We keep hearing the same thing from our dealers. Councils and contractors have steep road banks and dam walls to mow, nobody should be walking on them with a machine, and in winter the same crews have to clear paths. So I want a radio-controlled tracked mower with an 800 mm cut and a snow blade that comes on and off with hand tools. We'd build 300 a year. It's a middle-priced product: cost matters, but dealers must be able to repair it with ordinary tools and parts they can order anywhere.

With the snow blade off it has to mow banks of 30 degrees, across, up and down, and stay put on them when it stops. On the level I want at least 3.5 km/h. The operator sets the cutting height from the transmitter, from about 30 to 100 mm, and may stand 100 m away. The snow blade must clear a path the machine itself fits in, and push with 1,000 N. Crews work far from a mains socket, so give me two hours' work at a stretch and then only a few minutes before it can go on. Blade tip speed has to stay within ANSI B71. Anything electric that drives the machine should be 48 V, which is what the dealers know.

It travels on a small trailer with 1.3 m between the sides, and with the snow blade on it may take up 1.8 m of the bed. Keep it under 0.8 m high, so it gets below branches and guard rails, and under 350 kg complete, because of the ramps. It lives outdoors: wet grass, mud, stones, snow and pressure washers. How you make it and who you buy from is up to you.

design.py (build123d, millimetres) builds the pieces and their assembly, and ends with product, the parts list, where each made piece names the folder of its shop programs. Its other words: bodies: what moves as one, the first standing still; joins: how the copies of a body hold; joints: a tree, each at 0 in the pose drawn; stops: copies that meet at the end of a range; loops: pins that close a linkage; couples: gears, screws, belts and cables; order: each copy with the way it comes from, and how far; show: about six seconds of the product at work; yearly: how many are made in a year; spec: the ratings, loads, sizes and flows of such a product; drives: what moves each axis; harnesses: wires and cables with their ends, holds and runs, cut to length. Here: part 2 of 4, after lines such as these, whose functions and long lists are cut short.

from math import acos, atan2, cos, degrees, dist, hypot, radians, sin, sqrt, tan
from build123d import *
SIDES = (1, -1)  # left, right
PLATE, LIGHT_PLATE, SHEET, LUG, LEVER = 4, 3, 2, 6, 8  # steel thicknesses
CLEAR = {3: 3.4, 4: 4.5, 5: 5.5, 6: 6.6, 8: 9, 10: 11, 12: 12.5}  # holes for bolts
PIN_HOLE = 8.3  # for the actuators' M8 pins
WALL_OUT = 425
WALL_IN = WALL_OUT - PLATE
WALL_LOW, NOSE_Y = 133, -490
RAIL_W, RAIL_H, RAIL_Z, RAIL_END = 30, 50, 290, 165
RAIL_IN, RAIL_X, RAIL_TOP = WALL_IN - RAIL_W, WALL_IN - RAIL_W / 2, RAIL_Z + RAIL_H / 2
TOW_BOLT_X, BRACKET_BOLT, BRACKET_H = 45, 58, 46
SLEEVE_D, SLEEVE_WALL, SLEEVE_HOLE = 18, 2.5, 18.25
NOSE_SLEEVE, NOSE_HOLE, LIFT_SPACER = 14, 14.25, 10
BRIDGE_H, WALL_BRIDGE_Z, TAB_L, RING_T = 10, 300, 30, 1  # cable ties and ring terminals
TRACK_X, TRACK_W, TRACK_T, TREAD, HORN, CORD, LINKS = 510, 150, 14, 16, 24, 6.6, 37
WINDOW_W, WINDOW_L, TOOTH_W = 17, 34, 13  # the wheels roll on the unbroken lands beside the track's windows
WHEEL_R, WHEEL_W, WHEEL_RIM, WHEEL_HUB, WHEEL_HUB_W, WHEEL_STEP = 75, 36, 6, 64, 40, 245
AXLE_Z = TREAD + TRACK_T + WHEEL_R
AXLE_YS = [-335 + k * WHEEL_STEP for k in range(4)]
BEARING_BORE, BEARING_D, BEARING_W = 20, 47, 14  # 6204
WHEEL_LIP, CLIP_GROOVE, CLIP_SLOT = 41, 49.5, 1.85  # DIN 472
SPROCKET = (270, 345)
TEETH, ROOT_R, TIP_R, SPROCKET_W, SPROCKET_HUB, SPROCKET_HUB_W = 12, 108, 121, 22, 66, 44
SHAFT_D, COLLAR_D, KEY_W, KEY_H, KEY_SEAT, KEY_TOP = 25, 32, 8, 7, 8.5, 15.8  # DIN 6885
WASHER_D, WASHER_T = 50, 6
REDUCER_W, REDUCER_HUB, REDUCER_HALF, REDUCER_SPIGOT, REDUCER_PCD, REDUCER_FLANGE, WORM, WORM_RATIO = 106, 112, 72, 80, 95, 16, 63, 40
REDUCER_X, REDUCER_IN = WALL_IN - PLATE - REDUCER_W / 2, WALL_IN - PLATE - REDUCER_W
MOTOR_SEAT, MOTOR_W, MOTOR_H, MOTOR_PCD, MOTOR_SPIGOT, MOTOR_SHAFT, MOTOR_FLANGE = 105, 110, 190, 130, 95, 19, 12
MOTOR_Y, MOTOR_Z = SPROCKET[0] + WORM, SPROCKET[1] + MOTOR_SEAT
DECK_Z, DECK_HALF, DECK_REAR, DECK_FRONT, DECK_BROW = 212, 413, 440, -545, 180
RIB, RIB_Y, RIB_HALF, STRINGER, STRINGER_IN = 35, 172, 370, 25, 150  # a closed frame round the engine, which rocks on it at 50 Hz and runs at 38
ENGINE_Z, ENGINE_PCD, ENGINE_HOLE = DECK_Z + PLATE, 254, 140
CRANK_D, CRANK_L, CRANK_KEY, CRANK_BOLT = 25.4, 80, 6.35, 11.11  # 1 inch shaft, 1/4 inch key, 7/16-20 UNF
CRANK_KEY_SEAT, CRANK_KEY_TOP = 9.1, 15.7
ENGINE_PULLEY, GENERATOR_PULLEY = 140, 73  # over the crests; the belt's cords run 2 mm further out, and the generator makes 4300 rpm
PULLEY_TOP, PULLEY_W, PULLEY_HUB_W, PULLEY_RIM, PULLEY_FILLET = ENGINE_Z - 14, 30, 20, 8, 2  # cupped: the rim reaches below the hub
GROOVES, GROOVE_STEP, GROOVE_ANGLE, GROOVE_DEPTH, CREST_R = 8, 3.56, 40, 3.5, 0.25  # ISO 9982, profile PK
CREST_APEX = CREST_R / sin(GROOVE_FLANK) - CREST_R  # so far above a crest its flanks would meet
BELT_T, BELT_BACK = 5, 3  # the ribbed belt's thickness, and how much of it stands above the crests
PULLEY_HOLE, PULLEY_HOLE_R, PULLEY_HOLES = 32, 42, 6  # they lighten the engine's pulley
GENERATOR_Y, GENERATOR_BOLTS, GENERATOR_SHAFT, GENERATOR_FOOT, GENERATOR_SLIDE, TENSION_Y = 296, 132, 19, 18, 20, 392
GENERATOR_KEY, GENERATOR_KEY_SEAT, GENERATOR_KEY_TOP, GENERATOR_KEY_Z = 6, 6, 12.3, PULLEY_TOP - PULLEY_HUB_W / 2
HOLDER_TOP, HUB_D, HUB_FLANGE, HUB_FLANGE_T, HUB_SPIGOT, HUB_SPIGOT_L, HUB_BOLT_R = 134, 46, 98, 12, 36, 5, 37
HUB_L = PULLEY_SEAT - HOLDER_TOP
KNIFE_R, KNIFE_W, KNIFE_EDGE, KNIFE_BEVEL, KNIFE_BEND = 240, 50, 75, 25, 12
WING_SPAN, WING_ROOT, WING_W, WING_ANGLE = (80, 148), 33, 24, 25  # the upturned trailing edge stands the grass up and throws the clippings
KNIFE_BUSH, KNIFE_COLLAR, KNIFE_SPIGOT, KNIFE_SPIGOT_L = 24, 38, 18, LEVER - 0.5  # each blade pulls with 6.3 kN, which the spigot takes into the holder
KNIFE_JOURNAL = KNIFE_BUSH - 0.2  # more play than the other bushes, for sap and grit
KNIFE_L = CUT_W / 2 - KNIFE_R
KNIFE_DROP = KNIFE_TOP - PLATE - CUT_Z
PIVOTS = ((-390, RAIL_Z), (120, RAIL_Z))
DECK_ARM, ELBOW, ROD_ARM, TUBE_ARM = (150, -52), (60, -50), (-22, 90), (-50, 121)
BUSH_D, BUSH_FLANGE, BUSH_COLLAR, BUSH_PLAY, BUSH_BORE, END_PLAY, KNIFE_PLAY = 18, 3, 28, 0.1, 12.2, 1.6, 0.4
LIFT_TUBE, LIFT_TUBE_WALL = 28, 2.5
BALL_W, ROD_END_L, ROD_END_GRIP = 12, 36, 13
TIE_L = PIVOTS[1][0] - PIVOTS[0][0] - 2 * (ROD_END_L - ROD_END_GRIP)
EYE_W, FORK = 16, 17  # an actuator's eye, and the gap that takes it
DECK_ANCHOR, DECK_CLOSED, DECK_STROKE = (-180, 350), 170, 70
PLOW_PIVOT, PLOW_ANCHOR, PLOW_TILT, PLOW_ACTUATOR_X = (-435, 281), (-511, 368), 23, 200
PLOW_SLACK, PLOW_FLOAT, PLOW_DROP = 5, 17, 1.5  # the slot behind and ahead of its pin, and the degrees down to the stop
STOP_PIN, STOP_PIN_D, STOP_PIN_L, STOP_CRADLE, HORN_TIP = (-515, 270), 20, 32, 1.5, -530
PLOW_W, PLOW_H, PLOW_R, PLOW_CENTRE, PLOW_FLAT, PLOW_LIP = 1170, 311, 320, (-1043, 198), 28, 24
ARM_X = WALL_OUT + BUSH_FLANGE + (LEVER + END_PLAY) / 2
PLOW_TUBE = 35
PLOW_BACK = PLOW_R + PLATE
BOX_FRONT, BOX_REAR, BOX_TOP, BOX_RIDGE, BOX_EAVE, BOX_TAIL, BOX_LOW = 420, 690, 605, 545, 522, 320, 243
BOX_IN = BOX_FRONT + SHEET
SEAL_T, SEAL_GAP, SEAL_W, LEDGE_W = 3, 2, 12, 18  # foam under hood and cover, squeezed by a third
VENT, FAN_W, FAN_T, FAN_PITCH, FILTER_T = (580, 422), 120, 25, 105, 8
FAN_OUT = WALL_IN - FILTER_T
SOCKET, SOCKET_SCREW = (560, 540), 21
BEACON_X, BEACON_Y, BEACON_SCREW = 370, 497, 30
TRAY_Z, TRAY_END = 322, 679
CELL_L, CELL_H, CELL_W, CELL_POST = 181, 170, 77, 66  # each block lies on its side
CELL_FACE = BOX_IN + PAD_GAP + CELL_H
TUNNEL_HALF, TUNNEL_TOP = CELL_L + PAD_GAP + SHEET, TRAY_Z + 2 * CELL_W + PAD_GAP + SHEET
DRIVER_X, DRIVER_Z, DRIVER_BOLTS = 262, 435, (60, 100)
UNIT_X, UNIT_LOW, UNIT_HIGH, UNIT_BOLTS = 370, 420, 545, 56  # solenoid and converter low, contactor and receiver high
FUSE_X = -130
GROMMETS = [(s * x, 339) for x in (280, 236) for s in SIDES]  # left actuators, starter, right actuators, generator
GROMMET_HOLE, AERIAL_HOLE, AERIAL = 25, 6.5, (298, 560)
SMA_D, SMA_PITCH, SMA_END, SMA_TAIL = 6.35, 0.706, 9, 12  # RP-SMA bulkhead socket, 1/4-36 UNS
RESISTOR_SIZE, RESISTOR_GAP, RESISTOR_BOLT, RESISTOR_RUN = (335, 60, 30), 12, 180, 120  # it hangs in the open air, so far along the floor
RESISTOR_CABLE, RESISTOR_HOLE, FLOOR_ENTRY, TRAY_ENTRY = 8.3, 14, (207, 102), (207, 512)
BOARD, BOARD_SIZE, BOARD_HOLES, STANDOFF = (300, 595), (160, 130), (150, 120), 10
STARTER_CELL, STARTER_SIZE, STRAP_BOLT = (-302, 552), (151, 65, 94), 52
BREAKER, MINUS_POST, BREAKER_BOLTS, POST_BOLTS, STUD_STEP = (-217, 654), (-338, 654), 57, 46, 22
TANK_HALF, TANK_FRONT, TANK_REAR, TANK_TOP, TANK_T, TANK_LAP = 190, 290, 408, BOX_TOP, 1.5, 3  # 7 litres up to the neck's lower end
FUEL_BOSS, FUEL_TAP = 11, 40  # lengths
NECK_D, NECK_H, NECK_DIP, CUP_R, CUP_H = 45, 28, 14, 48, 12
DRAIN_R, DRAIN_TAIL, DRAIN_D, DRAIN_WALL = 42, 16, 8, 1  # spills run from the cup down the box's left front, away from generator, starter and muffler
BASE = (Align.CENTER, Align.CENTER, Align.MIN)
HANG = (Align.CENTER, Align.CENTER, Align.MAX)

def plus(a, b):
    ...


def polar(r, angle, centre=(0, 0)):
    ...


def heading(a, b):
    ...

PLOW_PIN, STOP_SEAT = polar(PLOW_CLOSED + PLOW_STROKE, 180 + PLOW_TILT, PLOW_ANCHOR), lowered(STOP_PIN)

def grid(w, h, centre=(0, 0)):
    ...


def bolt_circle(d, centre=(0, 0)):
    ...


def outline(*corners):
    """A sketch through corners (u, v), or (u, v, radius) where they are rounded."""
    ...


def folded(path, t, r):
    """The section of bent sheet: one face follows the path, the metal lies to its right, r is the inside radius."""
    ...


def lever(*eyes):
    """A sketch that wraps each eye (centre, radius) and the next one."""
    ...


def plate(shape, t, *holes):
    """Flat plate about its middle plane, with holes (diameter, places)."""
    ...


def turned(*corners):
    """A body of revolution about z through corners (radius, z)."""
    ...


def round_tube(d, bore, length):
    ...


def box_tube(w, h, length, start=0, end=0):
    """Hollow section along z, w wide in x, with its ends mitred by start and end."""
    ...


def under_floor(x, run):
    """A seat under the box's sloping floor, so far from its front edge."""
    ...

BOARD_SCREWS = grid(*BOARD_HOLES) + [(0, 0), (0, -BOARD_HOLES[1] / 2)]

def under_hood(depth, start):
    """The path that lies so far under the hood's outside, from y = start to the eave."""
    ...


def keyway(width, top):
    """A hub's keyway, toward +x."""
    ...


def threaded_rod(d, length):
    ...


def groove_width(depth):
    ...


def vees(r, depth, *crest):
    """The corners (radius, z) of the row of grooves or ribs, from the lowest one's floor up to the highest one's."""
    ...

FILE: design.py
def pulley(d, bore, key, key_top):
    r, face, edge = d / 2, PULLEY_W / 2, ((GROOVES - 1) * GROOVE_STEP + groove_width(0)) / 2
    cup, seat = r - PULLEY_RIM, face - PULLEY_HUB_W
    with BuildPart() as part:
        add(turned((bore / 2, seat + 0.5), (bore / 2 + 0.5, seat), (cup, seat, PULLEY_FILLET), (cup, 0.5 - face), (cup + 0.5, -face), (r, -face),
                   (r, -edge, CREST_R), *vees(r, GROOVE_DEPTH, CREST_R), (r, edge, CREST_R), (r, face), (bore / 2 + 0.5, face), (bore / 2, face - 0.5)))
        extrude(keyway(key, key_top), PULLEY_W, both=True, mode=Mode.SUBTRACT)
    return part.part


def make_engine_pulley():
    with BuildPart() as part:
        add(pulley(ENGINE_PULLEY, CRANK_D, CRANK_KEY, CRANK_KEY_TOP))
        with PolarLocations(PULLEY_HOLE_R, PULLEY_HOLES, 90):
            Hole(PULLEY_HOLE / 2)
    return part.part


def make_generator_pulley():
    return pulley(GENERATOR_PULLEY, GENERATOR_SHAFT, GENERATOR_KEY, GENERATOR_KEY_TOP)


def make_cutter_hub():
    bore, spigot = CRANK_D / 2, HUB_SPIGOT / 2
    with BuildPart() as hub:
        add(turned((bore, -HUB_SPIGOT_L), (spigot - 0.5, -HUB_SPIGOT_L), (spigot, 0.5 - HUB_SPIGOT_L), (spigot, 0), (HUB_FLANGE / 2, 0), (HUB_FLANGE / 2, HUB_FLANGE_T),
                   (HUB_D / 2, HUB_FLANGE_T, 3), (HUB_D / 2, HUB_L), (bore + 0.5, HUB_L), (bore, HUB_L - 0.5)))
        extrude(keyway(CRANK_KEY, CRANK_KEY_TOP), HUB_L, both=True, mode=Mode.SUBTRACT)
        with GridLocations(2 * HUB_BOLT_R, 1, 2, 1):
            Hole(5)  # M10
    return hub.part


def make_blade_holder():
    shape = lever(((-KNIFE_R, 0), 36), ((0, 0), 50), ((KNIFE_R, 0), 36))
    return plate(shape, LEVER, (HUB_SPIGOT + 0.4, [(0, 0)]), (CLEAR[10], [(s * HUB_BOLT_R, 0) for s in SIDES]), (KNIFE_SPIGOT, [(s * KNIFE_R, 0) for s in SIDES]))


def make_cutter_blade():
    edge, low = KNIFE_W / 2, -KNIFE_DROP - PLATE
    with BuildPart() as blade:  # cranked down, so that its bolt runs above the cut
        extrude(Plane.XZ * folded([(-28, 0), (30, 0), (65, -KNIFE_DROP), (KNIFE_L, -KNIFE_DROP)], PLATE, KNIFE_BEND), edge, both=True)
        root = (WING_ROOT, -KNIFE_DROP)
        extrude(Plane.YZ.offset(WING_SPAN[0]) * folded([(0, -KNIFE_DROP), root, polar(WING_W, WING_ANGLE, root)], PLATE, KNIFE_BEND), WING_SPAN[1] - WING_SPAN[0])
        Hole(KNIFE_BUSH / 2)
        Cylinder(KNIFE_L, KNIFE_W, rotation=(0, 0, 90), mode=Mode.INTERSECT)  # no corner leaves the cutting circle as it swings
        bevel = outline((-edge, low), (-edge + (PLATE + 1) / tan(radians(KNIFE_BEVEL)), low + PLATE + 1), (-edge, low + PLATE + 1))
        extrude(Plane.YZ.offset(KNIFE_EDGE) * bevel, KNIFE_L, mode=Mode.SUBTRACT)
    return blade.part


def bush(d, collar, journal):
    r, end = (d - BUSH_PLAY) / 2, BUSH_FLANGE + journal
    return turned((BUSH_BORE / 2, 0), (collar / 2, 0), (collar / 2, BUSH_FLANGE), (r, BUSH_FLANGE), (r, end - 0.4), (r - 0.4, end), (BUSH_BORE / 2, end))


def make_pivot_bush():
    return bush(BUSH_D, BUSH_COLLAR, LEVER + END_PLAY)  # its bolt is tightened to 45 N m


def make_blade_bush():
    r, shoulder = (KNIFE_SPIGOT - BUSH_PLAY) / 2, BUSH_FLANGE + PLATE + KNIFE_PLAY
    end = shoulder + KNIFE_SPIGOT_L
    with BuildPart() as part:  # hardened
        add(bush(KNIFE_JOURNAL, KNIFE_COLLAR, PLATE + KNIFE_PLAY))
        add(turned((BUSH_BORE / 2, shoulder), (r, shoulder), (r, end - 0.4), (r - 0.4, end), (BUSH_BORE / 2, end)))
    return part.part


def make_end_washer():
    return round_tube(WASHER_D, 11.5, WASHER_T)  # hardened, as it bridges the blade holder's bore under the centre bolt, which is tightened to 70 N m


# ---- Deck lift

def crank(*top):
    return lever((DECK_ARM, 17), (ELBOW, 17), ((0, 0), 24), (ROD_ARM, 15), *top)


def make_front_crank():
    return plate(crank((TUBE_ARM, 22)), LEVER, (BUSH_D, [(0, 0), DECK_ARM]), (PIN_HOLE, [ROD_ARM]), (LIFT_TUBE + 0.3, [TUBE_ARM]))


def make_rear_crank():
    return plate(crank(), LEVER, (BUSH_D, [(0, 0), DECK_ARM]), (PIN_HOLE, [ROD_ARM]))


def make_lift_ear():
    return plate(lever((ROD_ARM, 13), (TUBE_ARM, 20)), PLATE, (PIN_HOLE, [ROD_ARM]), (LIFT_TUBE + 0.3, [TUBE_ARM]))


def make_lift_tube():
    return round_tube(LIFT_TUBE, LIFT_TUBE - 2 * LIFT_TUBE_WALL, 2 * WALL_OUT)


def make_lift_spacer():
    return round_tube(NOSE_SLEEVE, NOSE_SLEEVE - 2 * SLEEVE_WALL, LIFT_SPACER)  # keeps the actuator's eye in line


def make_tie_rod():
    return threaded_rod(8, TIE_L)


# ---- Snow blade

def on_plow(z, radius=PLOW_BACK):
    """The place on the blade's back at height z."""
    return (PLOW_CENTRE[0] + sqrt(radius ** 2 - (z - PLOW_CENTRE[1]) ** 2), z)


def make_snow_blade():
    low, high = (heading(PLOW_CENTRE, on_plow(z)) for z in (0, PLOW_H - PLOW_FLAT))
    start = polar(PLOW_R, high, PLOW_CENTRE)
    crest = polar(PLOW_FLAT, high + 90, start)
    with BuildPart() as blade:
        with BuildSketch(Plane.YZ):
            with BuildLine():
                face = CenterArc(PLOW_CENTRE, PLOW_R, low, high - low)
                back = CenterArc(PLOW_CENTRE, PLOW_BACK, low, high - low)
                Line(face @ 0, back @ 0)
                Line(face @ 1, back @ 1)
            make_face()
            add(folded([start, crest, polar(PLOW_LIP, high, crest)], PLATE, PLATE))
        extrude(amount=PLOW_W / 2, both=True)
    return blade.part


def make_push_arm():
    y, z = PLOW_PIVOT
    with BuildPart() as arm:
        with BuildSketch():
            with BuildLine():
                ThreePointArc((y, z - 23), (y + 23, z), (y, z + 23))
                RadiusArc((y, z + 23), (-685, 232), -600)
                Polyline((-685, 232), plus(on_plow(280), (14, 0)), on_plow(280))
                ThreePointArc(on_plow(280), on_plow(150), on_plow(40))
                Line(on_plow(40), plus(on_plow(40), (14, -4)))
                RadiusArc(plus(on_plow(40), (14, -4)), (-676, 172), -300)
                RadiusArc((-676, 172), (y, z - 23), 450)
            make_face()
            with Locations(PLOW_PIVOT):
                Circle(BUSH_D / 2, mode=Mode.SUBTRACT)
            with Locations(STOP_PIN):
                Circle((STOP_PIN_D + 0.3) / 2, mode=Mode.SUBTRACT)
        extrude(amount=LEVER / 2, both=True)
    return arm.part


def make_stop_pin():
    with BuildPart() as pin:
        Cylinder(STOP_PIN_D / 2, STOP_PIN_L, align=BASE)
    return pin.part


def make_plow_tube():
    return box_tube(PLOW_TUBE, PLOW_TUBE, 2 * ARM_X - LEVER)


def make_plow_lug():
    foot = PLOW_CENTRE[1] + PLOW_TUBE / 2
    y, z = PLOW_PIN
    crest = on_plow(PLOW_H - PLOW_FLAT)
    with BuildPart() as lug:
        with BuildSketch():
            add(outline((crest[0], foot), (y + 13, foot), (y + 18, z + 20, 12), (y - 26, z + 2, 4), crest))
            with Locations(PLOW_CENTRE):
                Circle(PLOW_BACK, mode=Mode.SUBTRACT)
            with Locations(polar((PLOW_SLACK - PLOW_FLOAT) / 2, PLOW_TILT, PLOW_PIN)):
                SlotCenterToCenter(PLOW_SLACK + PLOW_FLOAT, PIN_HOLE, rotation=PLOW_TILT, mode=Mode.SUBTRACT)
        extrude(amount=PLATE / 2, both=True)
    return lug.part


def make_plow_bracket():
    return plate(RectangleRounded(2 * BRACKET_BOLT + 30, BRACKET_H, 5), LEVER, (CLEAR[8], [(s * BRACKET_BOLT, 0) for s in SIDES]))


def make_bracket_lug():
    y, z = PLOW_ANCHOR
    back, top = NOSE_Y - LEVER, RAIL_Z + BRACKET_H / 2
    shape = outline((back, RAIL_Z - 18), (back, top), (NOSE_Y - 1, top), (NOSE_Y - 1, z - 23, 30), (y + 9, z + 15, 11), (y - 16, z + 7, 11), (y - 5, z - 25, 20), (y - 5, RAIL_Z - 18, 10))
    return plate(shape, PLATE, (PIN_HOLE, [PLOW_ANCHOR]))


def make_control_board():
    with BuildPart() as board:
        with BuildSketch():
            Rectangle(*BOARD_SIZE)
            with Locations(*BOARD_SCREWS):
                Circle(CLEAR[3] / 2, mode=Mode.SUBTRACT)
        extrude(amount=1.6)
    return board.part


# ---- Bought units

TRACK_WHEELS = [((AXLE_YS[0], AXLE_Z), WHEEL_R), ((AXLE_YS[3], AXLE_Z), WHEEL_R), (SPROCKET, ROOT_R)]
TRACK_NORMALS = [heading(a, b) - degrees(acos((ra - rb) / dist(a, b))) for (a, ra), (b, rb) in zip(TRACK_WHEELS, TRACK_WHEELS[1:] + TRACK_WHEELS[:1])]


def track_loop(out):
    """The loop that lies so far outside the track's running face."""
    with BuildSketch() as sketch:
        with BuildLine():
            for k, (centre, r) in enumerate(TRACK_WHEELS):
                onward, next_r = TRACK_WHEELS[(k + 1) % 3]
                CenterArc(centre, r + out, TRACK_NORMALS[k - 1], (TRACK_NORMALS[k] - TRACK_NORMALS[k - 1]) % 360)
                Line(polar(r + out, TRACK_NORMALS[k], centre), polar(next_r + out, TRACK_NORMALS[k], onward))
        make_face()
    return sketch.sketch


def track_links(phase):
    """A place on the running face for each link, z outward; phase 0 lies over the sprocket's top tooth."""
    stretches = []  # length along the cords, wheel, first normal, wrap
    for k in (2, 0, 1):
        (centre, r), (onward, next_r) = TRACK_WHEELS[k], TRACK_WHEELS[(k + 1) % 3]
        wrap = (TRACK_NORMALS[k] - TRACK_NORMALS[k - 1]) % 360
        stretches += [(radians(wrap) * (r + CORD), centre, r, TRACK_NORMALS[k - 1], wrap), (sqrt(dist(centre, onward) ** 2 - (r - next_r) ** 2), centre, r, TRACK_NORMALS[k], 0)]
    whole, places = sum(s[0] for s in stretches), []
    for link in range(LINKS):
        run = (radians(90 - TRACK_NORMALS[1]) * (ROOT_R + CORD) + (link + phase) * whole / LINKS) % whole
        for length, centre, r, normal, wrap in stretches:
            if 0 <= run < length:
                angle = normal + wrap * run / length
                places.append(Location((0, *polar(0 if wrap else run, angle + 90, polar(r, angle, centre))), (angle - 90, 0, 0)))
            run -= length
    return places


def make_track():
    root = [(17, -11), (39, -11), (48, -21), (74, -21), (74, 11), (60, 11), (55, 27), (35, 27), (31, 18), (17, 18)]
    crown = [(22, -3), (43, -3), (52, -13), (69, -13), (69, 4), (54, 4), (49, 20), (41, 20), (37, 11), (22, 11)]
    with BuildPart() as track:
        extrude(Plane.YZ * track_loop(TRACK_T), TRACK_W / 2, both=True)
        extrude(Plane.YZ * track_loop(TRACK_T + 4), 14, both=True)  # middle band
        extrude(Plane.YZ * track_loop(0), TRACK_W / 2, both=True, mode=Mode.SUBTRACT)
        with Locations(*track_links(0)):
            Box(WINDOW_W, WINDOW_L, 3 * TRACK_T, mode=Mode.SUBTRACT)  # right through: the sprocket's teeth push snow and mud out
        for s in SIDES:
            lug = loft([Plane.XY.offset(z) * outline(*[(s * u, s * v) for u, v in shape]) for z, shape in ((TRACK_T - 6, root), (TRACK_T + TREAD, crown))], ruled=True, mode=Mode.PRIVATE)
            with Locations(*track_links(0.5 + s / 4)):
                add(lug)
            horn = loft([Pos(s * x, 0, z) * outline((-w, -h), (w, -h), (w, h), (-w, h)) for x, z, w, h in ((29, 3, 9.5, 12), (28, -HORN, 5, 5))], ruled=True, mode=Mode.PRIVATE)
            with Locations(*track_links(0.5)):
                add(horn)
        Box(2 * TRACK_W, 2000, 20, align=HANG, mode=Mode.SUBTRACT)  # the tread flattens on the ground
    return track.part


def make_reducer_case():
    half = REDUCER_HALF
    with BuildPart() as case:
        extrude(Plane.YZ * outline((-half, -half, 10), (WORM + 12, -half, 10), (WORM + 12, half, 10), (-half, half, 10)), REDUCER_W / 2 - 3, both=True)
        with BuildSketch(Plane.XZ.offset(half)):
            with GridLocations(16, 1, 5, 1):
                SlotOverall(110, 9, rotation=90)
        extrude(amount=-6, mode=Mode.SUBTRACT)  # cooling ribs
        Cylinder(58, REDUCER_W, rotation=(0, 90, 0))
        Cylinder(REDUCER_SPIGOT / 2, REDUCER_W + 5, rotation=(0, 90, 0))
        with Locations((0, WORM, -half)):
            Cylinder(39, half + MOTOR_SEAT, align=BASE)
        with BuildSketch(Plane.XY.offset(MOTOR_SEAT)):
            with Locations((0, WORM)):
                RectangleRounded(MOTOR_W, MOTOR_W, 8)
            with Locations(*bolt_circle(MOTOR_PCD, (0, WORM))):
                Circle(CLEAR[8] / 2, mode=Mode.SUBTRACT)
        extrude(amount=-REDUCER_FLANGE)
        with Locations((0, WORM, MOTOR_SEAT)):
            Cylinder(MOTOR_SPIGOT / 2 + 0.03, 5, align=HANG, mode=Mode.SUBTRACT)
            Cylinder(15.05, MOTOR_SEAT + 60, align=HANG, mode=Mode.SUBTRACT)
        with Locations((0, WORM, 0)):
            Cylinder(18, 60.2, mode=Mode.SUBTRACT)
        Cylinder(50, 30.2, rotation=(0, 90, 0), mode=Mode.SUBTRACT)
        Cylinder(20.05, REDUCER_HUB, rotation=(0, 90, 0), mode=Mode.SUBTRACT)
        with Locations(*[Location((s * REDUCER_W / 2, *p), (0, 90 * s, 0)) for s in SIDES for p in bolt_circle(REDUCER_PCD)]):
            Hole(4, 16)
    return case.part


def make_reducer_output():
    with BuildPart() as output:
        Cylinder(20, REDUCER_HUB)
        Cylinder(WORM - 17.5, 30)
        Hole(SHAFT_D / 2)
        chamfer(output.edges(Select.LAST).filter_by(GeomType.CIRCLE), 1)
        extrude(keyway(KEY_W, KEY_TOP), REDUCER_HUB, both=True, mode=Mode.SUBTRACT)
    return output.part


def make_reducer_worm():
    top = MOTOR_SEAT - 8
    with BuildPart() as worm:
        add(turned((0, -58), (15, -58), (15, -30), (17, -30), (17, 30), (15, 30), (15, top), (MOTOR_SHAFT / 2, top), (MOTOR_SHAFT / 2, top - 45), (0, top - 45)))
        extrude(Plane.XY.offset(top) * keyway(6.04, 12.3), -45, mode=Mode.SUBTRACT)
    return worm.part


MOTOR_GLANDS = {"encoder": (-68, 0, MOTOR_H - 16), "motor": (-68, 12, MOTOR_H - 50), "brake": (-68, -12, MOTOR_H - 50)}
MOTOR_STACK, MOTOR_BRAKE, MOTOR_CAP = (28, 102), (116, 152), 158  # heights


def make_motor_stator():
    first, last = MOTOR_STACK
    with BuildPart() as stator:
        with BuildSketch():
            RectangleRounded(MOTOR_W, MOTOR_W, 8)
            with Locations(*bolt_circle(MOTOR_PCD)):
                Circle(CLEAR[8] / 2, mode=Mode.SUBTRACT)
        extrude(amount=MOTOR_FLANGE)
        for low, high, width in ((MOTOR_FLANGE, first, MOTOR_W), (first, last, MOTOR_W - 3), (last, MOTOR_CAP, MOTOR_W), (MOTOR_CAP, MOTOR_H, MOTOR_W - 6)):
            with BuildSketch(Plane.XY.offset(low)):  # end shield, stack, brake housing, encoder cap
                Rectangle(width, width)
                with GridLocations(MOTOR_W, MOTOR_W, 2, 2):
                    RectangleRounded(36, 36, 10, mode=Mode.SUBTRACT)
            extrude(amount=high - low)
        chamfer(stator.edges().group_by(Axis.Z)[-1], 3)
        with Locations(*[(*polar(40, 90 * k), MOTOR_H) for k in range(4)]):
            Cylinder(3.5, 2, align=BASE)
        Cylinder(MOTOR_SPIGOT / 2, 4, align=HANG)
        with Locations(*[Location(p, (0, 90, 0)) for p in MOTOR_GLANDS.values()]):
            Cylinder(9, 20, align=BASE)
        add(turned((0, -4), (10.05, -4), (10.05, first - 0.1), (31, first - 0.1), (31, last + 0.1), (10.05, last + 0.1), (10.05, 172), (0, 172)), mode=Mode.SUBTRACT)
        add(make_motor_brake(), mode=Mode.SUBTRACT)
    return stator.part


def make_motor_brake():
    low, high = MOTOR_BRAKE
    return turned((10.05, low), (43.5, low), (43.5, high), (10.05, high))


def make_motor_rotor():
    r, (first, last) = MOTOR_SHAFT / 2 - 0.01, MOTOR_STACK
    with BuildPart() as rotor:
        add(turned((0, -48), (r, -48), (r, -6), (10, -6), (10, first), (30, first), (30, last), (10, last), (10, 170), (0, 170)))
        with Locations((9, 0, -28)):
            Box(6, 6, 32)  # key
    return rotor.part


def make_engine_block():
    """Crankcase, finned cylinder, head and carburettor; the mounting face is z = 0."""
    with BuildPart() as block:
        Cylinder(142, 18, align=BASE)
        add(turned((0, 18), (118, 18), (128, 60, 20), (128, 150), (0, 150)))
        with Locations((0, -170, 92)):
            Box(96, 170, 90)
            with GridLocations(1, 11, 1, 12):
                Box(146, 3, 112)
        with BuildSketch(Plane.XZ.offset(255)):
            with Locations((0, 98)):
                RectangleRounded(122, 104, 14)
        extrude(amount=14)
        with BuildSketch(Plane.XZ.offset(269)):
            with Locations((0, 98)):
                RectangleRounded(98, 88, 16)
        extrude(amount=28, taper=8)  # valve cover
        fillet(block.edges().group_by(Axis.Y)[0], 6)
        with BuildSketch(Plane.XZ.offset(269)):
            with Locations(*grid(104, 86, (0, 98))):
                RegularPolygon(5, 6)
        extrude(amount=6)
        with Locations((94, -190, 88)):
            Box(96, 32, 32)  # inlet pipe
        with Locations((165, -190, 40)):
            Cylinder(22, 30, align=BASE)
        with Locations((165, -190, 66)):
            Box(50, 48, 54, align=BASE)  # carburettor
        with Locations((150, -5, 128)):
            Box(80, 70, 40)  # governor and choke control
        add(turned((0, 0), (17.55, 0), (17.55, 49.9), (62, 49.9), (62, 130.1), (17.55, 130.1), (17.55, 150), (0, 150)), mode=Mode.SUBTRACT)
        with Locations(*bolt_circle(ENGINE_PCD)):
            Cylinder(5, 22, align=BASE, mode=Mode.SUBTRACT)
    return block.part


def make_crankshaft():
    r, shoulder = CRANK_D / 2 - 0.015, PULLEY_TOP - ENGINE_Z
    with BuildPart() as shaft:
        add(turned((0, 40 - CRANK_L), (CRANK_BOLT / 2, 40 - CRANK_L), (CRANK_BOLT / 2, -CRANK_L), (r - 1, -CRANK_L), (r, 1 - CRANK_L), (r, shoulder), (17.5, shoulder), (17.5, 50),
                   (60, 50), (60, 130), (17.5, 130), (17.5, 165), (88, 165), (88, 235), (0, 235)))
        with BuildSketch(Plane.YZ.offset(CRANK_KEY_SEAT)):
            with Locations((0, -46)):
                SlotOverall(60.2, CRANK_KEY, rotation=90)
        extrude(amount=4, mode=Mode.SUBTRACT)
    return shaft.part


COWL = [(146, 52, 222), (120, 96, 246), (75, 132, 258), (15, 146, 262), (-45, 142, 261), (-105, 124, 255), (-160, 108, 242), (-210, 100, 222), (-250, 94, 198), (-272, 84, 178)]  # y, half width, height
COWL_LOW = 150


def make_engine_cowl():
    with BuildPart() as cowl:
        loft([Plane.XZ.offset(-y) * outline((-w, COWL_LOW), (w, COWL_LOW), (w - 6, h, 22), (6 - w, h, 22)) for y, w, h in COWL])
        loft([Plane.XZ.offset(-y) * outline((-0.72 * w, h - 10), (0.72 * w, h - 10), (0.6 * w, h + 6, 8), (-0.6 * w, h + 6, 8)) for y, w, h in COWL[4:9]])  # raised panel
        with Locations((0, 0, 225)):
            Cylinder(114, 43, align=BASE)
        Hole(92)
    return cowl.part


def make_fan_ring():
    with BuildPart() as ring:
        add(turned((92, 268), (114, 268), (108, 280, 4), (96, 280, 3)))
        with PolarLocations(102, 4, 45):
            add(turned((0, 279), (3, 279), (3, 281.5, 1.2), (0, 281.5)))  # rivets
    return ring.part


def make_fan_screen():
    with BuildPart() as screen:
        add(turned((0, 278), (35, 278), (92, 264), (92, 272), (35, 282), (30, 282), (29, 283.5), (0, 283.5)))
        with BuildSketch(Plane.XY.offset(260)):
            with PolarLocations(63, 28):
                Rectangle(46, 5)
        extrude(amount=30, mode=Mode.SUBTRACT)
    return screen.part


def make_air_filter():
    with BuildPart() as box:
        extrude(Plane.XY.offset(120) * outline((108, -262, 20), (208, -262, 24), (208, -55, 24), (150, -55, 12), (112, -165, 60)), 112, taper=2)
        fillet(box.edges().group_by(Axis.Z)[-1], 7)
        with BuildSketch(Plane.XY.offset(232)):
            with Locations((164, -205), (170, -115)):
                RegularPolygon(15, 8)
        extrude(amount=9)  # lid screws
    return box.part


def make_muffler():
    with BuildPart() as muffler:
        with Locations((-160, -170, 92)):
            Box(84, 160, 100)
        fillet(muffler.edges(), 18)
        with Locations((-202, -170, 92)):
            with GridLocations(1, 16, 1, 7):
                Box(5, 6, 56, mode=Mode.SUBTRACT)  # the heat shield's slots
        with Locations(Location((-73, -205, 92), (0, -90, 0))):
            Cylinder(17, 50, align=BASE)
        with Locations(Location((-160, -245, 72), (90, 0, 0))):
            Cylinder(12, 25, align=BASE)
            Cylinder(10, 25, align=BASE, mode=Mode.SUBTRACT)
    return muffler.part


STARTER = (-168, 10)
STARTER_STUDS = [(STARTER[0] - 48, STARTER[1], z) for z in (120, 85)]  # terminal, earth
GENERATOR_LEADS = [(-105, y, 45) for y in (16, -16, 0)]  # plus, minus, shunt
PUMP, PUMP_TAIL = (165, 0, 80), 40


def make_fuel_pump():
    """The crankcase's pulses work it, so that the carburettor is fed uphill too."""
    with BuildPart() as pump:
        with Locations(Location(PUMP, (0, 90, 0))):
            Cylinder(26, 24)
            Cylinder(14, 45, align=HANG)
        with Locations(Location(PUMP, (90, 0, 0))):
            Cylinder(4, 2 * PUMP_TAIL)
        Cylinder(128, 150, align=BASE, mode=Mode.SUBTRACT)
    return pump.part


def make_starter():
    with BuildPart() as starter:
        with Locations((*STARTER, 32)):
            Cylinder(hypot(*STARTER) - 126, 116, align=BASE)
        fillet(starter.edges().filter_by(GeomType.CIRCLE), 6)
        Cylinder(128, 150, align=BASE, mode=Mode.SUBTRACT)
        with Locations(*[Location(p, (0, -90, 0)) for p in STARTER_STUDS]):
            Cylinder(8, 20, align=HANG)
            Cylinder(3, 10, align=BASE)
    return starter.part


DIPSTICK = (-154, 72)


def make_oil_tube():
    with BuildPart() as tube:
        with Locations((*DIPSTICK, 70)):
            Cylinder(13, 160, align=BASE)
        with Locations(Location((*DIPSTICK, 82), (0, 0, heading(DIPSTICK, (0, 0))))):
            Box(45, 20, 20, align=(Align.MIN, Align.CENTER, Align.CENTER))
        Cylinder(128, 150, align=BASE, mode=Mode.SUBTRACT)
    return tube.part


def make_dipstick():
    with BuildPart() as cap:
        with Locations((*DIPSTICK, 230)):
            Cylinder(22, 14, align=BASE)
            Box(10, 40, 24, align=BASE)
        fillet(cap.edges().group_by(Axis.Z)[-1], 3)
    return cap.part

def make_starter_grip():
    with BuildPart() as grip:
        with Locations(Location((114, 0, 264), (0, 90, 0))):
            Cylinder(2.5, 40, align=BASE)  # cord
        with Locations(Location((150, 0, 262), (0, 90, 0))):
            Cylinder(7, 28, align=BASE)
        with Locations(Location((180, 0, 260), (90, 0, 0))):
            Cylinder(12, 80)
        fillet(grip.edges().group_by(Axis.Y)[0] + grip.edges().group_by(Axis.Y)[-1], 6)
    return grip.part


def make_generator_stator():
    with BuildPart() as stator:
        with BuildSketch():
            RectangleRounded(156, 156, 12)
            with GridLocations(GENERATOR_BOLTS, GENERATOR_BOLTS, 2, 2):
                Circle(CLEAR[8] / 2, mode=Mode.SUBTRACT)
        extrude(amount=GENERATOR_FOOT)
        add(turned((0, GENERATOR_FOOT), (75, GENERATOR_FOOT), (75, 100), (66, 100), (66, 125, 10), (0, 125)))
        with Locations((0, 0, 55)):
            with PolarLocations(75, 24):
                Box(8, 7, 50, mode=Mode.SUBTRACT)
        with Locations((-85, 0, 45)):
            Box(40, 60, 30)  # rectifier and regulator, potted with their leads
        add(turned((0, 0), (12.55, 0), (12.55, 24.9), (46, 24.9), (46, 90.1), (12.55, 90.1), (12.55, 112), (0, 112)), mode=Mode.SUBTRACT)
        with Locations(Location((0, 78, 10), (-90, 0, 0))):
            Hole(4, 35)
    return stator.part


def make_generator_rotor():
    r, shoulder = GENERATOR_SHAFT / 2 - 0.015, PULLEY_TOP - DECK_Z
    end = shoulder - PULLEY_HUB_W + 1
    with BuildPart() as rotor:
        add(turned((0, end - 21), (6, end - 21), (6, end), (r - 1, end), (r, end + 1), (r, shoulder), (12.5, shoulder), (12.5, 25), (45, 25), (45, 90), (12.5, 90), (12.5, 110), (0, 110)))
        with BuildSketch(Plane.YZ.offset(GENERATOR_KEY_SEAT)):
            with Locations((0, GENERATOR_KEY_Z - DECK_Z)):
                SlotOverall(14.2, GENERATOR_KEY, rotation=90)
        extrude(amount=4, mode=Mode.SUBTRACT)
    return rotor.part


def make_v_belt():
    edge = GROOVES * GROOVE_STEP / 2
    with BuildPart() as belt:  # the tension bolt sets it to 350 N a span, where a plucked span sounds 80 Hz
        path = lever(((0, 0), ENGINE_PULLEY / 2), ((0, GENERATOR_Y), GENERATOR_PULLEY / 2)).faces()[0].outer_wire()
        start, way = path @ 0, path % 0
        out = way.cross(Vector(0, 0, 1))
        out *= 1 if out.dot(start - Vector(0, GENERATOR_Y / 2, 0)) > 0 else -1
        section = outline((BELT_BACK, -edge), (CREST_APEX, -edge), *vees(0, BELT_T - BELT_BACK), (CREST_APEX, edge), (BELT_BACK, edge))
        sweep(Plane(start, x_dir=out, z_dir=way) * section, path)
    return belt.part


ACTUATOR_LEAD = (42, 0, 8)


def make_actuator_housing(closed):
    """The rear pin is the origin and lies along y, the rod points to +z, the motor lies at +x."""
    with BuildPart() as housing:
        with BuildSketch(Plane.XY.offset(17)):
            with Locations((19, 0)):
                RectangleRounded(78, 42, 14)
        extrude(amount=26)
        fillet(housing.edges().group_by(Axis.Z)[0], 3)
        with Locations((38, 0, 43)):
            add(turned((0, 0), (19, 0), (19, 92, 4), (7, 92), (7, 96, 1), (0, 96)))
        with BuildSketch(Plane.XY.offset(43)):
            RectangleRounded(34, 34, 8)
            with GridLocations(10, 34, 2, 2):
                Circle(2, mode=Mode.SUBTRACT)  # the tube's flutes
        extrude(amount=closed - 32 - 43)
        with BuildSketch(Plane.XY.offset(closed - 32)):
            RectangleRounded(37, 37, 9)
        extrude(amount=10)  # end cap
        with BuildSketch(Plane.XY.offset(30)):
            with Locations((19, 0)):
                RectangleRounded(80, 44, 15)
                RectangleRounded(76, 40, 13, mode=Mode.SUBTRACT)
        extrude(amount=1, mode=Mode.SUBTRACT)  # the gear case's seam
        extrude(Plane.XZ * outline((-10, -10, 9), (10, -10, 9), (10, 17), (-10, 17)), EYE_W / 2, both=True)
        with Locations(ACTUATOR_LEAD):
            Cylinder(5, 10, align=BASE)
        Cylinder(4.1, 40, rotation=(90, 0, 0), mode=Mode.SUBTRACT)
        with Locations((0, 0, 40)):
            Cylinder(10.1, closed, align=BASE, mode=Mode.SUBTRACT)
    return housing.part


def make_actuator_rod(closed):
    """The front pin is the origin."""
    with BuildPart() as rod:
        add(turned((0, 40 - closed), (10, 40 - closed), (10, 9), (8, 11), (0, 11)))
        with GridLocations(1, EYE_W + 10, 1, 2):
            Box(30, 10, 42, mode=Mode.SUBTRACT)
        Cylinder(4.1, 40, rotation=(90, 0, 0), mode=Mode.SUBTRACT)
    return rod.part


def make_rod_end():
    with BuildPart() as body:
        Cylinder(11, 9, rotation=(90, 0, 0))
        add(turned((0, -9), (4.4, -9), (6.25, -16), (6.25, -ROD_END_L), (0, -ROD_END_L)))
        with BuildSketch(Plane.XY.offset(-ROD_END_L)):
            RegularPolygon(7, 6, major_radius=False)
        extrude(amount=5)
        Sphere(7.97, rotation=(90, 0, 0), mode=Mode.SUBTRACT)
        with Locations((0, 0, -ROD_END_L)):
            Cylinder(4, 16, align=BASE, mode=Mode.SUBTRACT)
    return body.part


def make_rod_end_ball():
    with BuildPart() as ball:
        Sphere(7.94)
        Box(20, 20, BALL_W, mode=Mode.INTERSECT)
        Hole(4)
    return ball.part


def make_beacon_base():
    with BuildPart() as base:
        add(turned((0, -6), (7, -6), (7, 0), (48, 0), (48, 14, 2), (46, 19), (0, 19)))
        with GridLocations(1, 2 * BEACON_SCREW, 1, 2):
            Cylinder(2.5, 12, align=BASE, mode=Mode.SUBTRACT)
    return base.part


def make_beacon_lens():
    return turned((41, 19), (46, 19), (46, 30, 1), (44, 31), (42, 85, 9), (0, 87), (0, 84), (39, 82, 7))


STUD_BOSS = 6  # the collar under each M6 terminal
CELL_STUDS = [(s * CELL_POST, 10, -12) for s in (-1, 1)]  # plus, minus
STARTER_CELL_STUDS = [(s * 60, 0, STARTER_SIZE[2] + STUD_BOSS) for s in (-1, 1)]


def make_battery_block():
    with BuildPart() as block:  # terminals toward +y
        Box(CELL_L, CELL_H, CELL_W, align=(Align.CENTER, Align.MAX, Align.CENTER))
        fillet(block.edges().filter_by(Axis.Y), 4)
        with Locations(*[Location(p, (-90, 0, 0)) for p in CELL_STUDS]):
            Cylinder(7, 10, align=HANG)
            Cylinder(3, 10, align=BASE)
    return block.part


def make_starter_battery():
    with BuildPart() as block:
        Box(*STARTER_SIZE, align=BASE)
        fillet(block.edges(), 3)
        with Locations(*STARTER_CELL_STUDS):
            Cylinder(7, STUD_BOSS, align=HANG)
            Cylinder(3, 10, align=BASE)
    return block.part


def stud_row(size, count, step):
    return [((k - (count - 1) / 2) * step, 0, size[2] + STUD_BOSS) for k in range(count)]


def module(size, screws, studs=(), foot=None, hole=5):
    """A potted or cased electrical unit on z = 0, with its fixing holes and M6 terminal studs."""
    with BuildPart() as unit:
        Box(*size, align=BASE)
        fillet(unit.edges().filter_by(Axis.Z), 5)
        if foot:
            Box(*foot, align=BASE)
        with Locations(*screws):
            Cylinder(hole / 2, 10, align=BASE, mode=Mode.SUBTRACT)
        for place in studs:
            with Locations(place):
                Cylinder(6, STUD_BOSS, align=HANG)
                Cylinder(3, 10, align=BASE)
    return unit.part


DRIVER_SIZE, CONTACTOR_SIZE, SOLENOID_SIZE, CONVERTER_SIZE = (96, 124, 54), (44, 52, 58), (42, 42, 48), (74, 74, 32)
FUSE_SIZE, RECEIVER_SIZE, BREAKER_SIZE, POST_SIZE = (44, 24, 20), (44, 30, 18), (94, 44, 34), (72, 26, 34)
CONTACTOR_STUDS, SOLENOID_STUDS, FUSE_STUDS = (stud_row(size, 2, 26) for size in (CONTACTOR_SIZE, SOLENOID_SIZE, FUSE_SIZE))
DRIVER_STUDS, CONVERTER_STUDS = stud_row(DRIVER_SIZE, 2, 44), stud_row(CONVERTER_SIZE, 4, 18)
BREAKER_STUDS = stud_row(BREAKER_SIZE, 4, STUD_STEP)  # generator, drives, converter and charger, battery
POST_STUDS = stud_row(POST_SIZE, 3, STUD_STEP)  # battery, and behind the shunt drives and generator
UNIT_HOLES, BREAKER_HOLES, POST_HOLES = ([(s * x, 0) for s in SIDES] for x in (UNIT_BOLTS / 2, BREAKER_BOLTS, POST_BOLTS))
CHOPPER_TERMINAL = (-36, 35, DRIVER_SIZE[2] + 5)
REMOTE_SOCKET = Location((25, -CONVERTER_SIZE[1] / 2, 16), (90, 0, 0))
XH2_POCKET = (7.7, 6.1, 5.2)
DRIVER_SOCKETS = {plug: (Location((x, -DRIVER_SIZE[1] / 2, 47), (90, 0, 0)), pocket)  # encoder, motor, brake, control
                  for plug, x, pocket in (("JST XH 9", -27, (25.2, 6.1, 5.2)), ("MR60", -1, (19.4, 8.4, 8.2)), ("JST XH 2", 17, XH2_POCKET), ("JST XH 5", 32, (15.2, 6.1, 5.2)))}


def make_servo_driver():
    with BuildPart() as driver:
        add(module(DRIVER_SIZE, grid(*DRIVER_BOLTS), DRIVER_STUDS))
        with Locations((0, 0, 14), (0, 0, 22), (0, 0, 30)):
            with GridLocations(DRIVER_SIZE[0], 1, 2, 1):
                Box(12, DRIVER_SIZE[1], 4, mode=Mode.SUBTRACT)  # fins
        for mouth, pocket in DRIVER_SOCKETS.values():
            with Locations(mouth):
                Box(*pocket, align=HANG, mode=Mode.SUBTRACT)
        with Locations(CHOPPER_TERMINAL):
            Box(16, 12, 10, align=(Align.CENTER, Align.MAX, Align.CENTER))
    return driver.part


RESISTOR_LEAD = (RESISTOR_SIZE[0] / 2, RESISTOR_RUN - FLOOR_ENTRY[1], RESISTOR_GAP + 23)


def make_brake_resistor():
    length, width, _ = RESISTOR_SIZE
    with BuildPart() as resistor:
        with Locations((0, 0, RESISTOR_GAP)):
            Box(*RESISTOR_SIZE, align=BASE)
        with Locations(*[(0, s * width / 2, RESISTOR_GAP + z) for s in SIDES for z in (7, 15, 23)]):
            Box(length, 4, 4, mode=Mode.SUBTRACT)  # fins
        foot = folded([(length / 2 - 10, RESISTOR_GAP + 5), (length / 2 - 10, SHEET), (RESISTOR_BOLT + 10, SHEET)], SHEET, 1)
        bracket = extrude(Plane.XZ * foot, 20, both=True, mode=Mode.PRIVATE)
        with PolarLocations(0, 2):
            add(bracket)
        with GridLocations(2 * RESISTOR_BOLT, 1, 2, 1):
            Hole(CLEAR[6] / 2)
    return resistor.part


def make_contactor():
    return module(CONTACTOR_SIZE, UNIT_HOLES, CONTACTOR_STUDS, (70, 24, 10))


def make_starter_solenoid():
    return module(SOLENOID_SIZE, UNIT_HOLES, SOLENOID_STUDS, (70, 20, 10))


def make_fuse_holder():
    return module(FUSE_SIZE, UNIT_HOLES, FUSE_STUDS, (70, 20, 10))


def make_converter():
    with BuildPart() as converter:
        add(module(CONVERTER_SIZE, UNIT_HOLES, CONVERTER_STUDS))
        with Locations(REMOTE_SOCKET):
            Box(*XH2_POCKET, align=HANG, mode=Mode.SUBTRACT)
    return converter.part


def make_receiver():
    with BuildPart() as receiver:
        add(module(RECEIVER_SIZE, UNIT_HOLES, foot=(68, 16, 10)))
        with Locations((0, 0, RECEIVER_SIZE[2])):
            Box(10.2, 6.1, 5.2, align=HANG, mode=Mode.SUBTRACT)
    return receiver.part


def make_aerial_socket():
    with BuildPart() as socket:
        add(turned((0, -SMA_TAIL), (1.6, -SMA_TAIL), (1.6, -SHEET), (SMA_D / 2, -SHEET), (SMA_D / 2, SMA_END), (0, SMA_END)))
        with Locations(Location((0, 0, -SHEET), (180, 0, 0))):
            add(hexagon(9.5, 3))
    return socket.part


def make_aerial():
    with BuildPart() as aerial:
        add(turned((SMA_D / 2, 4), (5, 4), (5, 24, 2), (0, 24), (0, SMA_END), (SMA_D / 2, SMA_END)))
        with Locations(Location((0, 0, 17), (-90, 0, 0))):
            add(turned((0, 0), (4.5, 0), (4.5, 25), (3.8, 110, 3), (0, 110)))
    return aerial.part


def make_breaker():
    with BuildPart() as breaker:
        add(module(BREAKER_SIZE, BREAKER_HOLES, BREAKER_STUDS, (2 * BREAKER_BOLTS + 14, 24, 5), CLEAR[6]))
        with Locations((0, 16, BREAKER_SIZE[2])):
            Box(20, 8, 10, align=BASE)  # reset lever
    return breaker.part


def make_minus_post():
    return module(POST_SIZE, POST_HOLES, POST_STUDS, (2 * POST_BOLTS + 14, 20, 5), CLEAR[6])


def make_fan_frame():
    with BuildPart() as frame:
        with BuildSketch():
            RectangleRounded(FAN_W, FAN_W, 6)
            Circle(57.8, mode=Mode.SUBTRACT)
            with GridLocations(FAN_PITCH, FAN_PITCH, 2, 2):
                Circle(CLEAR[4] / 2, mode=Mode.SUBTRACT)
        extrude(amount=FAN_T)
        Cylinder(21, 4, align=BASE)
        with PolarLocations(39, 4):
            Box(40, 5, 3, align=BASE)
    return frame.part


def make_fan_filter():
    with BuildPart() as frame:
        with BuildSketch():
            Circle(57)
            with GridLocations(9, 1, 12, 1):
                Rectangle(1.5, FAN_W, mode=Mode.SUBTRACT)
        openings = extrude(amount=FILTER_T, mode=Mode.PRIVATE)
        with BuildSketch():
            RectangleRounded(FAN_W, FAN_W, 6)
            with GridLocations(FAN_PITCH, FAN_PITCH, 2, 2):
                Circle(CLEAR[4] / 2, mode=Mode.SUBTRACT)
        extrude(amount=FILTER_T)
        add(openings, mode=Mode.SUBTRACT)
    return frame.part


def make_fan_rotor():
    with BuildPart() as rotor:
        with Locations((0, 0, 14)):
            Cylinder(21, 20)
            with PolarLocations(37, 7):
                Box(38, 22, 1.5, rotation=(40, 0, 0))
    return rotor.part


def make_switch_body():
    """Bezel, barrel and contact block of a 22 mm panel switch."""
    with BuildPart() as body:
        add(turned((0, -20), (11, -20), (11, 0), (14.75, 0), (14.75, 11, 1.5), (11.3, 11), (11.3, 5), (0, 5)))
        with Locations((0, 0, -20)):
            Box(12, 18, 28, align=HANG)
    return body.part


def make_switch_nut():
    return round_tube(29, 22, 6)


def make_button_cap():
    return turned((0, 5), (11, 5), (11, 12, 1.5), (0, 12))


def make_stop_head():
    return turned((0, 5), (11, 5), (11, 22), (20, 24), (20, 36, 5), (11, 37.4), (10.5, 36.6), (10, 37.5), (0, 39))


def make_charge_socket():
    with BuildPart() as socket:
        Box(28, 21, 24, align=HANG)
        fillet(socket.edges().filter_by(Axis.Z), 2)
        with BuildSketch():
            RectangleRounded(54, 32, 8)
            with GridLocations(2 * SOCKET_SCREW, 1, 2, 1):
                Circle(CLEAR[4] / 2, mode=Mode.SUBTRACT)
        extrude(amount=4)
        Box(30, 30, 10, align=BASE)  # spring lid
        with Locations(Location((0, 15, 8), (0, 90, 0))):
            Cylinder(2.5, 34)  # its hinge
            with Locations((0, 0, -16.5), (0, 0, 16.5)):
                Cylinder(4.5, 2)
    return socket.part


def make_grommet(hole, *bores, t=SHEET):
    """A slit grommet that closes round its cables (diameter, place): a flange outside, and a tapered lip that pushes through."""
    r = hole / 2
    with BuildPart() as grommet:
        add(turned((0, 2), (r + 3, 2, 0.8), (r + 3, 0), (r, 0), (r, -t), (1.06 * r + 0.5, -t), (r - 0.5, -t - 3), (0, -t - 3)))
        for d, place in bores:
            with Locations(place):
                Hole(d / 2)
    return grommet.part


def make_hood_seal():
    start = BOX_FRONT + LEDGE_W - SEAL_W - 1
    with BuildPart() as seal:  # on the box's front and its two ledges
        extrude(Plane.YZ * folded(under_hood(SHEET + SEAL_GAP - SEAL_T, start), SEAL_T, 2 * SHEET), WALL_IN, both=True)
        with Locations((0, start + SEAL_W, BOX_TOP)):
            Box(2 * (WALL_IN - SEAL_W), 300, 300, align=(Align.CENTER, Align.MIN, Align.CENTER), mode=Mode.SUBTRACT)
    return seal.part


def make_tube_plug():
    r, rim = LIFT_TUBE / 2 - LIFT_TUBE_WALL, LIFT_TUBE / 2
    ribs = [corner for z in (-11, -7.5, -4) for corner in ((r - 1, z), (r + 0.02, z + 1), (r + 0.02, z + 3), (r - 1, z + 3))]
    return turned((0, 3.5), (r - 2.5, 3.5), (r - 2.5, -12), (r - 1, -12), *ribs, (r - 1, 0), (rim, 0), (rim, 5, 3), (0, 5))


def make_filler_neck():
    """Its lower end keeps a fourteenth of the tank free of petrol, and its cup catches what is spilt."""
    r, bore = NECK_D / 2, NECK_D / 2 - 2.5
    with BuildPart() as neck:
        add(turned((bore, -NECK_DIP), (r, -NECK_DIP), (r, 0), (CUP_R, 0), (CUP_R, CUP_H), (CUP_R - 1, CUP_H), (CUP_R - 1, 1), (r, 1), (r, NECK_H), (bore, NECK_H)))
        with Locations((DRAIN_R, 0, 0)):
            Cylinder(DRAIN_D / 2, DRAIN_TAIL, align=HANG)
            Hole(DRAIN_D / 2 - DRAIN_WALL)
        with Locations(Location((-r, 0, -4), (0, 90, 0))):
            Cylinder(0.75, 8, mode=Mode.SUBTRACT)  # the trapped air bleeds to the cap
    return neck.part


def make_fuel_cap():
    """It seals on the neck, and breathes through a float valve that petrol or a roll-over shuts."""
    with BuildPart() as cap:
        add(turned((NECK_D / 2, 14), (30, 14), (30, 34, 4), (0, 36), (0, 4), (10, 4, 2), (10, NECK_H), (NECK_D / 2, NECK_H)))
        with PolarLocations(33, 10):
            Cylinder(5, 80, mode=Mode.SUBTRACT)
    return cap.part


def make_fuel_boss():
    return round_tube(17, 10, FUEL_BOSS)


def make_fuel_tap():
    """Its strainer tube reaches to the middle of the sump."""
    reach = FUEL_BOSS + (TANK_REAR - TANK_FRONT) / 2
    with BuildPart() as tap:
        add(turned((0, -reach), (4, -reach), (4, 0.5 - FUEL_BOSS), (5, 0.5 - FUEL_BOSS), (5, 0), (8, 0), (8, 26), (4, 26), (4, FUEL_TAP), (0, FUEL_TAP)))
        with Locations(Location((0, 0, 14), (-90, 0, 0))):
            Cylinder(11, 24)
        Hole(2.5)
    return tap.part


def make_fuel_tap_lever():
    with BuildPart() as handle:
        extrude(Plane.XZ.offset(-12) * lever(((0, 14), 7), ((0, 40), 4)), -6)
    return handle.part


# ---- Standard parts

HEX = {4: (7, 2.8, 3.2, 5), 5: (8, 3.5, 4.7, 6), 6: (10, 4, 5.2, 7), 8: (13, 5.3, 6.8, 9.2), 10: (16, 6.4, 8.4, 11.4), 12: (18, 7.5, 10.8, 14.4),
       CRANK_BOLT: (16, 7, 0, 0), SMA_D: (9.5, 0, 2.5, 0)}  # across flats; heights of head, nut and lock nut
FLANGE = {6: (10, 6.6, 14.2), 8: (13, 8.1, 18), 10: (15, 9.2, 22.3)}  # DIN 6921: across flats, height, flange


def hexagon(flats, height):
    with BuildPart() as head:
        with BuildSketch():
            RegularPolygon(flats / 2, 6, major_radius=False)
        extrude(amount=height)
        add(turned((0, 0), (0.6 * flats, 0), (0.6 * flats, height - 0.07 * flats), (0.48 * flats, height), (0, height)), mode=Mode.INTERSECT)
    return head.part


def shank(d, length):
    return turned((0, 0), (d / 2, 0), (d / 2, 0.5 - length), (d / 2 - 0.5, -length), (0, -length))


def make_bolt(d, length):
    with BuildPart() as bolt:
        add(hexagon(*HEX[d][:2]))
        add(shank(d, length))
    return bolt.part


def make_flange_bolt(d, length):
    flats, height, flange = FLANGE[d]
    with BuildPart() as bolt:
        add(hexagon(flats, height))
        add(turned((0, 0), (flange / 2, 0), (flange / 2, 0.15 * d), (0.45 * flats, 0.3 * d), (0, 0.3 * d)))
        add(shank(d, length))
    return bolt.part


def make_cap_screw(d, length):
    head, key = {3: (5.5, 2.5), 8: (13, 6)}[d]
    with BuildPart() as screw:
        Cylinder(head / 2, d, align=BASE)
        add(shank(d, length))
        with BuildSketch(Plane.XY.offset(d)):
            RegularPolygon(key / 2, 6, major_radius=False)
        extrude(amount=-0.55 * d, mode=Mode.SUBTRACT)
    return screw.part


def make_pan_screw(length):
    with BuildPart() as screw:  # M4
        add(turned((0, 0), (4, 0), (4, 2.2, 1.4), (2.4, 3.1), (0, 3.1)))
        add(shank(4, length))
        with BuildSketch(Plane.XY.offset(3.1)):
            Rectangle(4.4, 1)
            Rectangle(1, 4.4)
        extrude(amount=-1.8, mode=Mode.SUBTRACT)
    return screw.part


def make_cup_bolt(d, length):
    with BuildPart() as bolt:
        add(turned((0, 0), (d + 1, 0), (d + 1, 0.8), (d / 2, 4.8, 6), (0, 4.8)))
        Box(d, d, 2.7, align=HANG)
        add(shank(d, length))
    return bolt.part


def make_nut(d, height):
    with BuildPart() as nut:
        add(hexagon(HEX[d][0], height))
        Hole(d / 2)
    return nut.part


def make_lock_nut(d):
    flats, _, height, whole = HEX[d]
    with BuildPart() as nut:
        add(hexagon(flats, height))
        with Locations((0, 0, height)):
            Cone(0.47 * flats, 0.4 * flats, whole - height, align=BASE)
        Hole(d / 2)
    return nut.part


def make_blade_nut():
    with BuildPart() as nut:
        add(make_lock_nut(12))
        add(turned((6, 0), (13, 0), (13, 1.8), (8.5, 3.6), (6, 3.6)))
    return nut.part


def make_terminal_nut():
    with BuildPart() as nut:  # its plastic covers the stud and the ring terminal's eye
        add(hexagon(12, 8))
        add(turned((0, 8), (5.5, 8), (5.5, 13, 3), (0, 13)))
        Cylinder(3, 11, align=BASE, mode=Mode.SUBTRACT)
    return nut.part


def make_standoff():
    with BuildPart() as standoff:
        add(hexagon(5.5, STANDOFF))
        add(shank(3, 6))
        with Locations((0, 0, STANDOFF)):
            Hole(1.5, 7)
    return standoff.part


def make_key(width, height, length):
    """A parallel key along z, its seat on x = 0."""
    with BuildPart() as key:
        with BuildSketch(Plane.YZ):
            SlotOverall(length, width, rotation=90)
        extrude(amount=height)
    return key.part


def make_bearing_ring(bore, outside):
    with BuildPart() as ring:
        add(round_tube(outside, bore, BEARING_W))
        chamfer(ring.edges().filter_by(GeomType.CIRCLE), 0.5)
    return ring.part


def make_circlip():
    with BuildPart() as clip:
        with BuildSketch():
            Circle(CLIP_GROOVE / 2 - 0.01)
            with Locations((0, -0.8)):
                Circle(21.1, mode=Mode.SUBTRACT)
            with Locations((-6.5, -20.2), (6.5, -20.2)):
                Circle(3.2)
                Circle(1.25, mode=Mode.SUBTRACT)
            with Locations((0, -22)):
                Rectangle(7.3, 12, mode=Mode.SUBTRACT)
        extrude(amount=1.75)
    return clip.part


# ---- Places

X, Y, Z = Vector(1, 0, 0), Vector(0, 1, 0), Vector(0, 0, 1)


def at(x, y, z, way=Z, across=None):
    """A place whose z points along way, and whose x along across."""
    return Plane((x, y, z), x_dir=across or (Y if abs(way.X) > 0.5 else X), z_dir=way).location


def side(x, y=0, z=0):
    """For a plate drawn in (y, z)."""
    return at(x, y, z, X)


def facing(x, y, z):
    """For a plate drawn in (x, z)."""
    return at(x, y, z, -Y)


def on_shaft(s, x, rise=0):
    return at(s * x, SPROCKET[0], SPROCKET[1] + rise, s * X, Z)


def in_line(x, pin, rear, front):
    """An actuator's part at one of its pins, with the motor uppermost."""
    way = Vector(0, front[0] - rear[0], front[1] - rear[1]).normalized()
    return at(x, *pin, way, way.cross(X))


ROD_PINS = [plus(p, ROD_ARM) for p in PIVOTS]
DECK_PINS = [plus(p, DECK_ARM) for p in PIVOTS]
WHEELS = [(s, y) for s in SIDES for y in AXLE_YS]
ADJUSTERS = [(s, y, way) for s in SIDES for y, way in ((AXLE_YS[0], 1), (AXLE_YS[3], -1))]
FIXED_WHEELS = [(s, y) for s, y in WHEELS if y in AXLE_YS[1:3]]
FRAME_PIVOTS = [(s, p) for p in PIVOTS for s in SIDES]
HANGERS = [(s, p) for p in DECK_PINS for s in SIDES]
TIE_ENDS = [(s, p, way) for p, way in zip(ROD_PINS, (1, -1)) for s in SIDES]
FORK_PINS = [(s, x, p) for x, p in ((RAIL_X, DECK_ANCHOR), (PLOW_ACTUATOR_X, PLOW_ANCHOR)) for s in SIDES]
FORK_SIDES = [(s, k * (FORK + PLATE) / 2) for s in SIDES for k in SIDES]
SKIRTS = ((DECK_FRONT, -1), (DECK_REAR, 1))
CELLS = [Location((s * CELL_L / 2, CELL_FACE, TRAY_Z + (k + 0.5) * CELL_W), (0, 180 * k, 0)) for k in (0, 1) for s in SIDES]
MOTORS = [at(s * REDUCER_X, MOTOR_Y, MOTOR_Z, Z, s * X) for s in SIDES]
DECK_ACTUATORS = [in_line(s * RAIL_X, DECK_ANCHOR, DECK_ANCHOR, ROD_PINS[0]) for s in SIDES]
PLOW_ACTUATORS = [in_line(s * PLOW_ACTUATOR_X, PLOW_ANCHOR, PLOW_ANCHOR, PLOW_PIN) for s in SIDES]
ENGINE = Pos(0, 0, ENGINE_Z)
HOLDER_LOW = HOLDER_TOP - LEVER
KNIFE_BUSH_Z = HOLDER_LOW - PLATE - KNIFE_PLAY - BUSH_FLANGE
BOARD_Z = TRAY_Z + STANDOFF
DRIVERS = [at(s * DRIVER_X, BOX_IN, DRIVER_Z, Y) for s in SIDES]
CONVERTER, SOLENOID, RECEIVER, CONTACTOR = (at(s * UNIT_X, BOX_IN, z, Y) for z in (UNIT_LOW, UNIT_HIGH) for s in SIDES)
FANS = [at(x, *VENT, -X) for x in (FAN_OUT, FAN_T - FAN_OUT)]  # the right one blows in, far from the control board, and the left one out
FUSE, RESISTOR, AERIAL_SEAT = at(FUSE_X, BOX_IN, UNIT_HIGH, Y), under_floor(0, RESISTOR_RUN), facing(AERIAL[0], BOX_FRONT, AERIAL[1])
BRIDGES = [*[at(s * (RAIL_IN + 6), y, RAIL_TOP, s * X, s * Y) for s in SIDES for y in (-300, -60, 130)],  # 1 to 6, on the rails
           *[facing(s * 320, NOSE_Y + 22, RAIL_TOP) for s in SIDES],  # 7 and 8, on the nose member
           *[at(s * 150, BOX_FRONT, WALL_BRIDGE_Z, -Z) for s in SIDES],  # 9 and 10, in front of the box
           *[facing(s * 140, y, TUNNEL_TOP) for y in (485, 520, 555) for s in SIDES],  # 11 to 16, on the tunnel
           at(TUNNEL_HALF, 565, 440, -Y, -Z),  # 17, on its side
           *[side(x, BOX_IN + 30, TRAY_Z) for x, _ in GROMMETS],  # 18 to 21, behind the lower grommets
           *[at(s * 240, 510, BOX_TOP - SHEET, Y) for s in SIDES],  # 22 and 23, under the hood
           *[side(s * 230, RIB_Y, DECK_Z + RIB) for s in SIDES], facing(-185, GENERATOR_Y, DECK_Z),  # 24 and 25 on the rear rib, 26 on the deck
           at(0, BOX_FRONT, WALL_BRIDGE_Z, -Z), at(0, 510, BOX_TOP - SHEET, Y),  # 27 in front of the box, 28 under the hood
           *[side(s * 325, BOX_IN, 505) * Rot(0, 0, -90) for s in SIDES]]  # 29 and 30, beside the servo drivers
TAB_BOLT = bolt_circle(REDUCER_PCD, SPROCKET)[3]
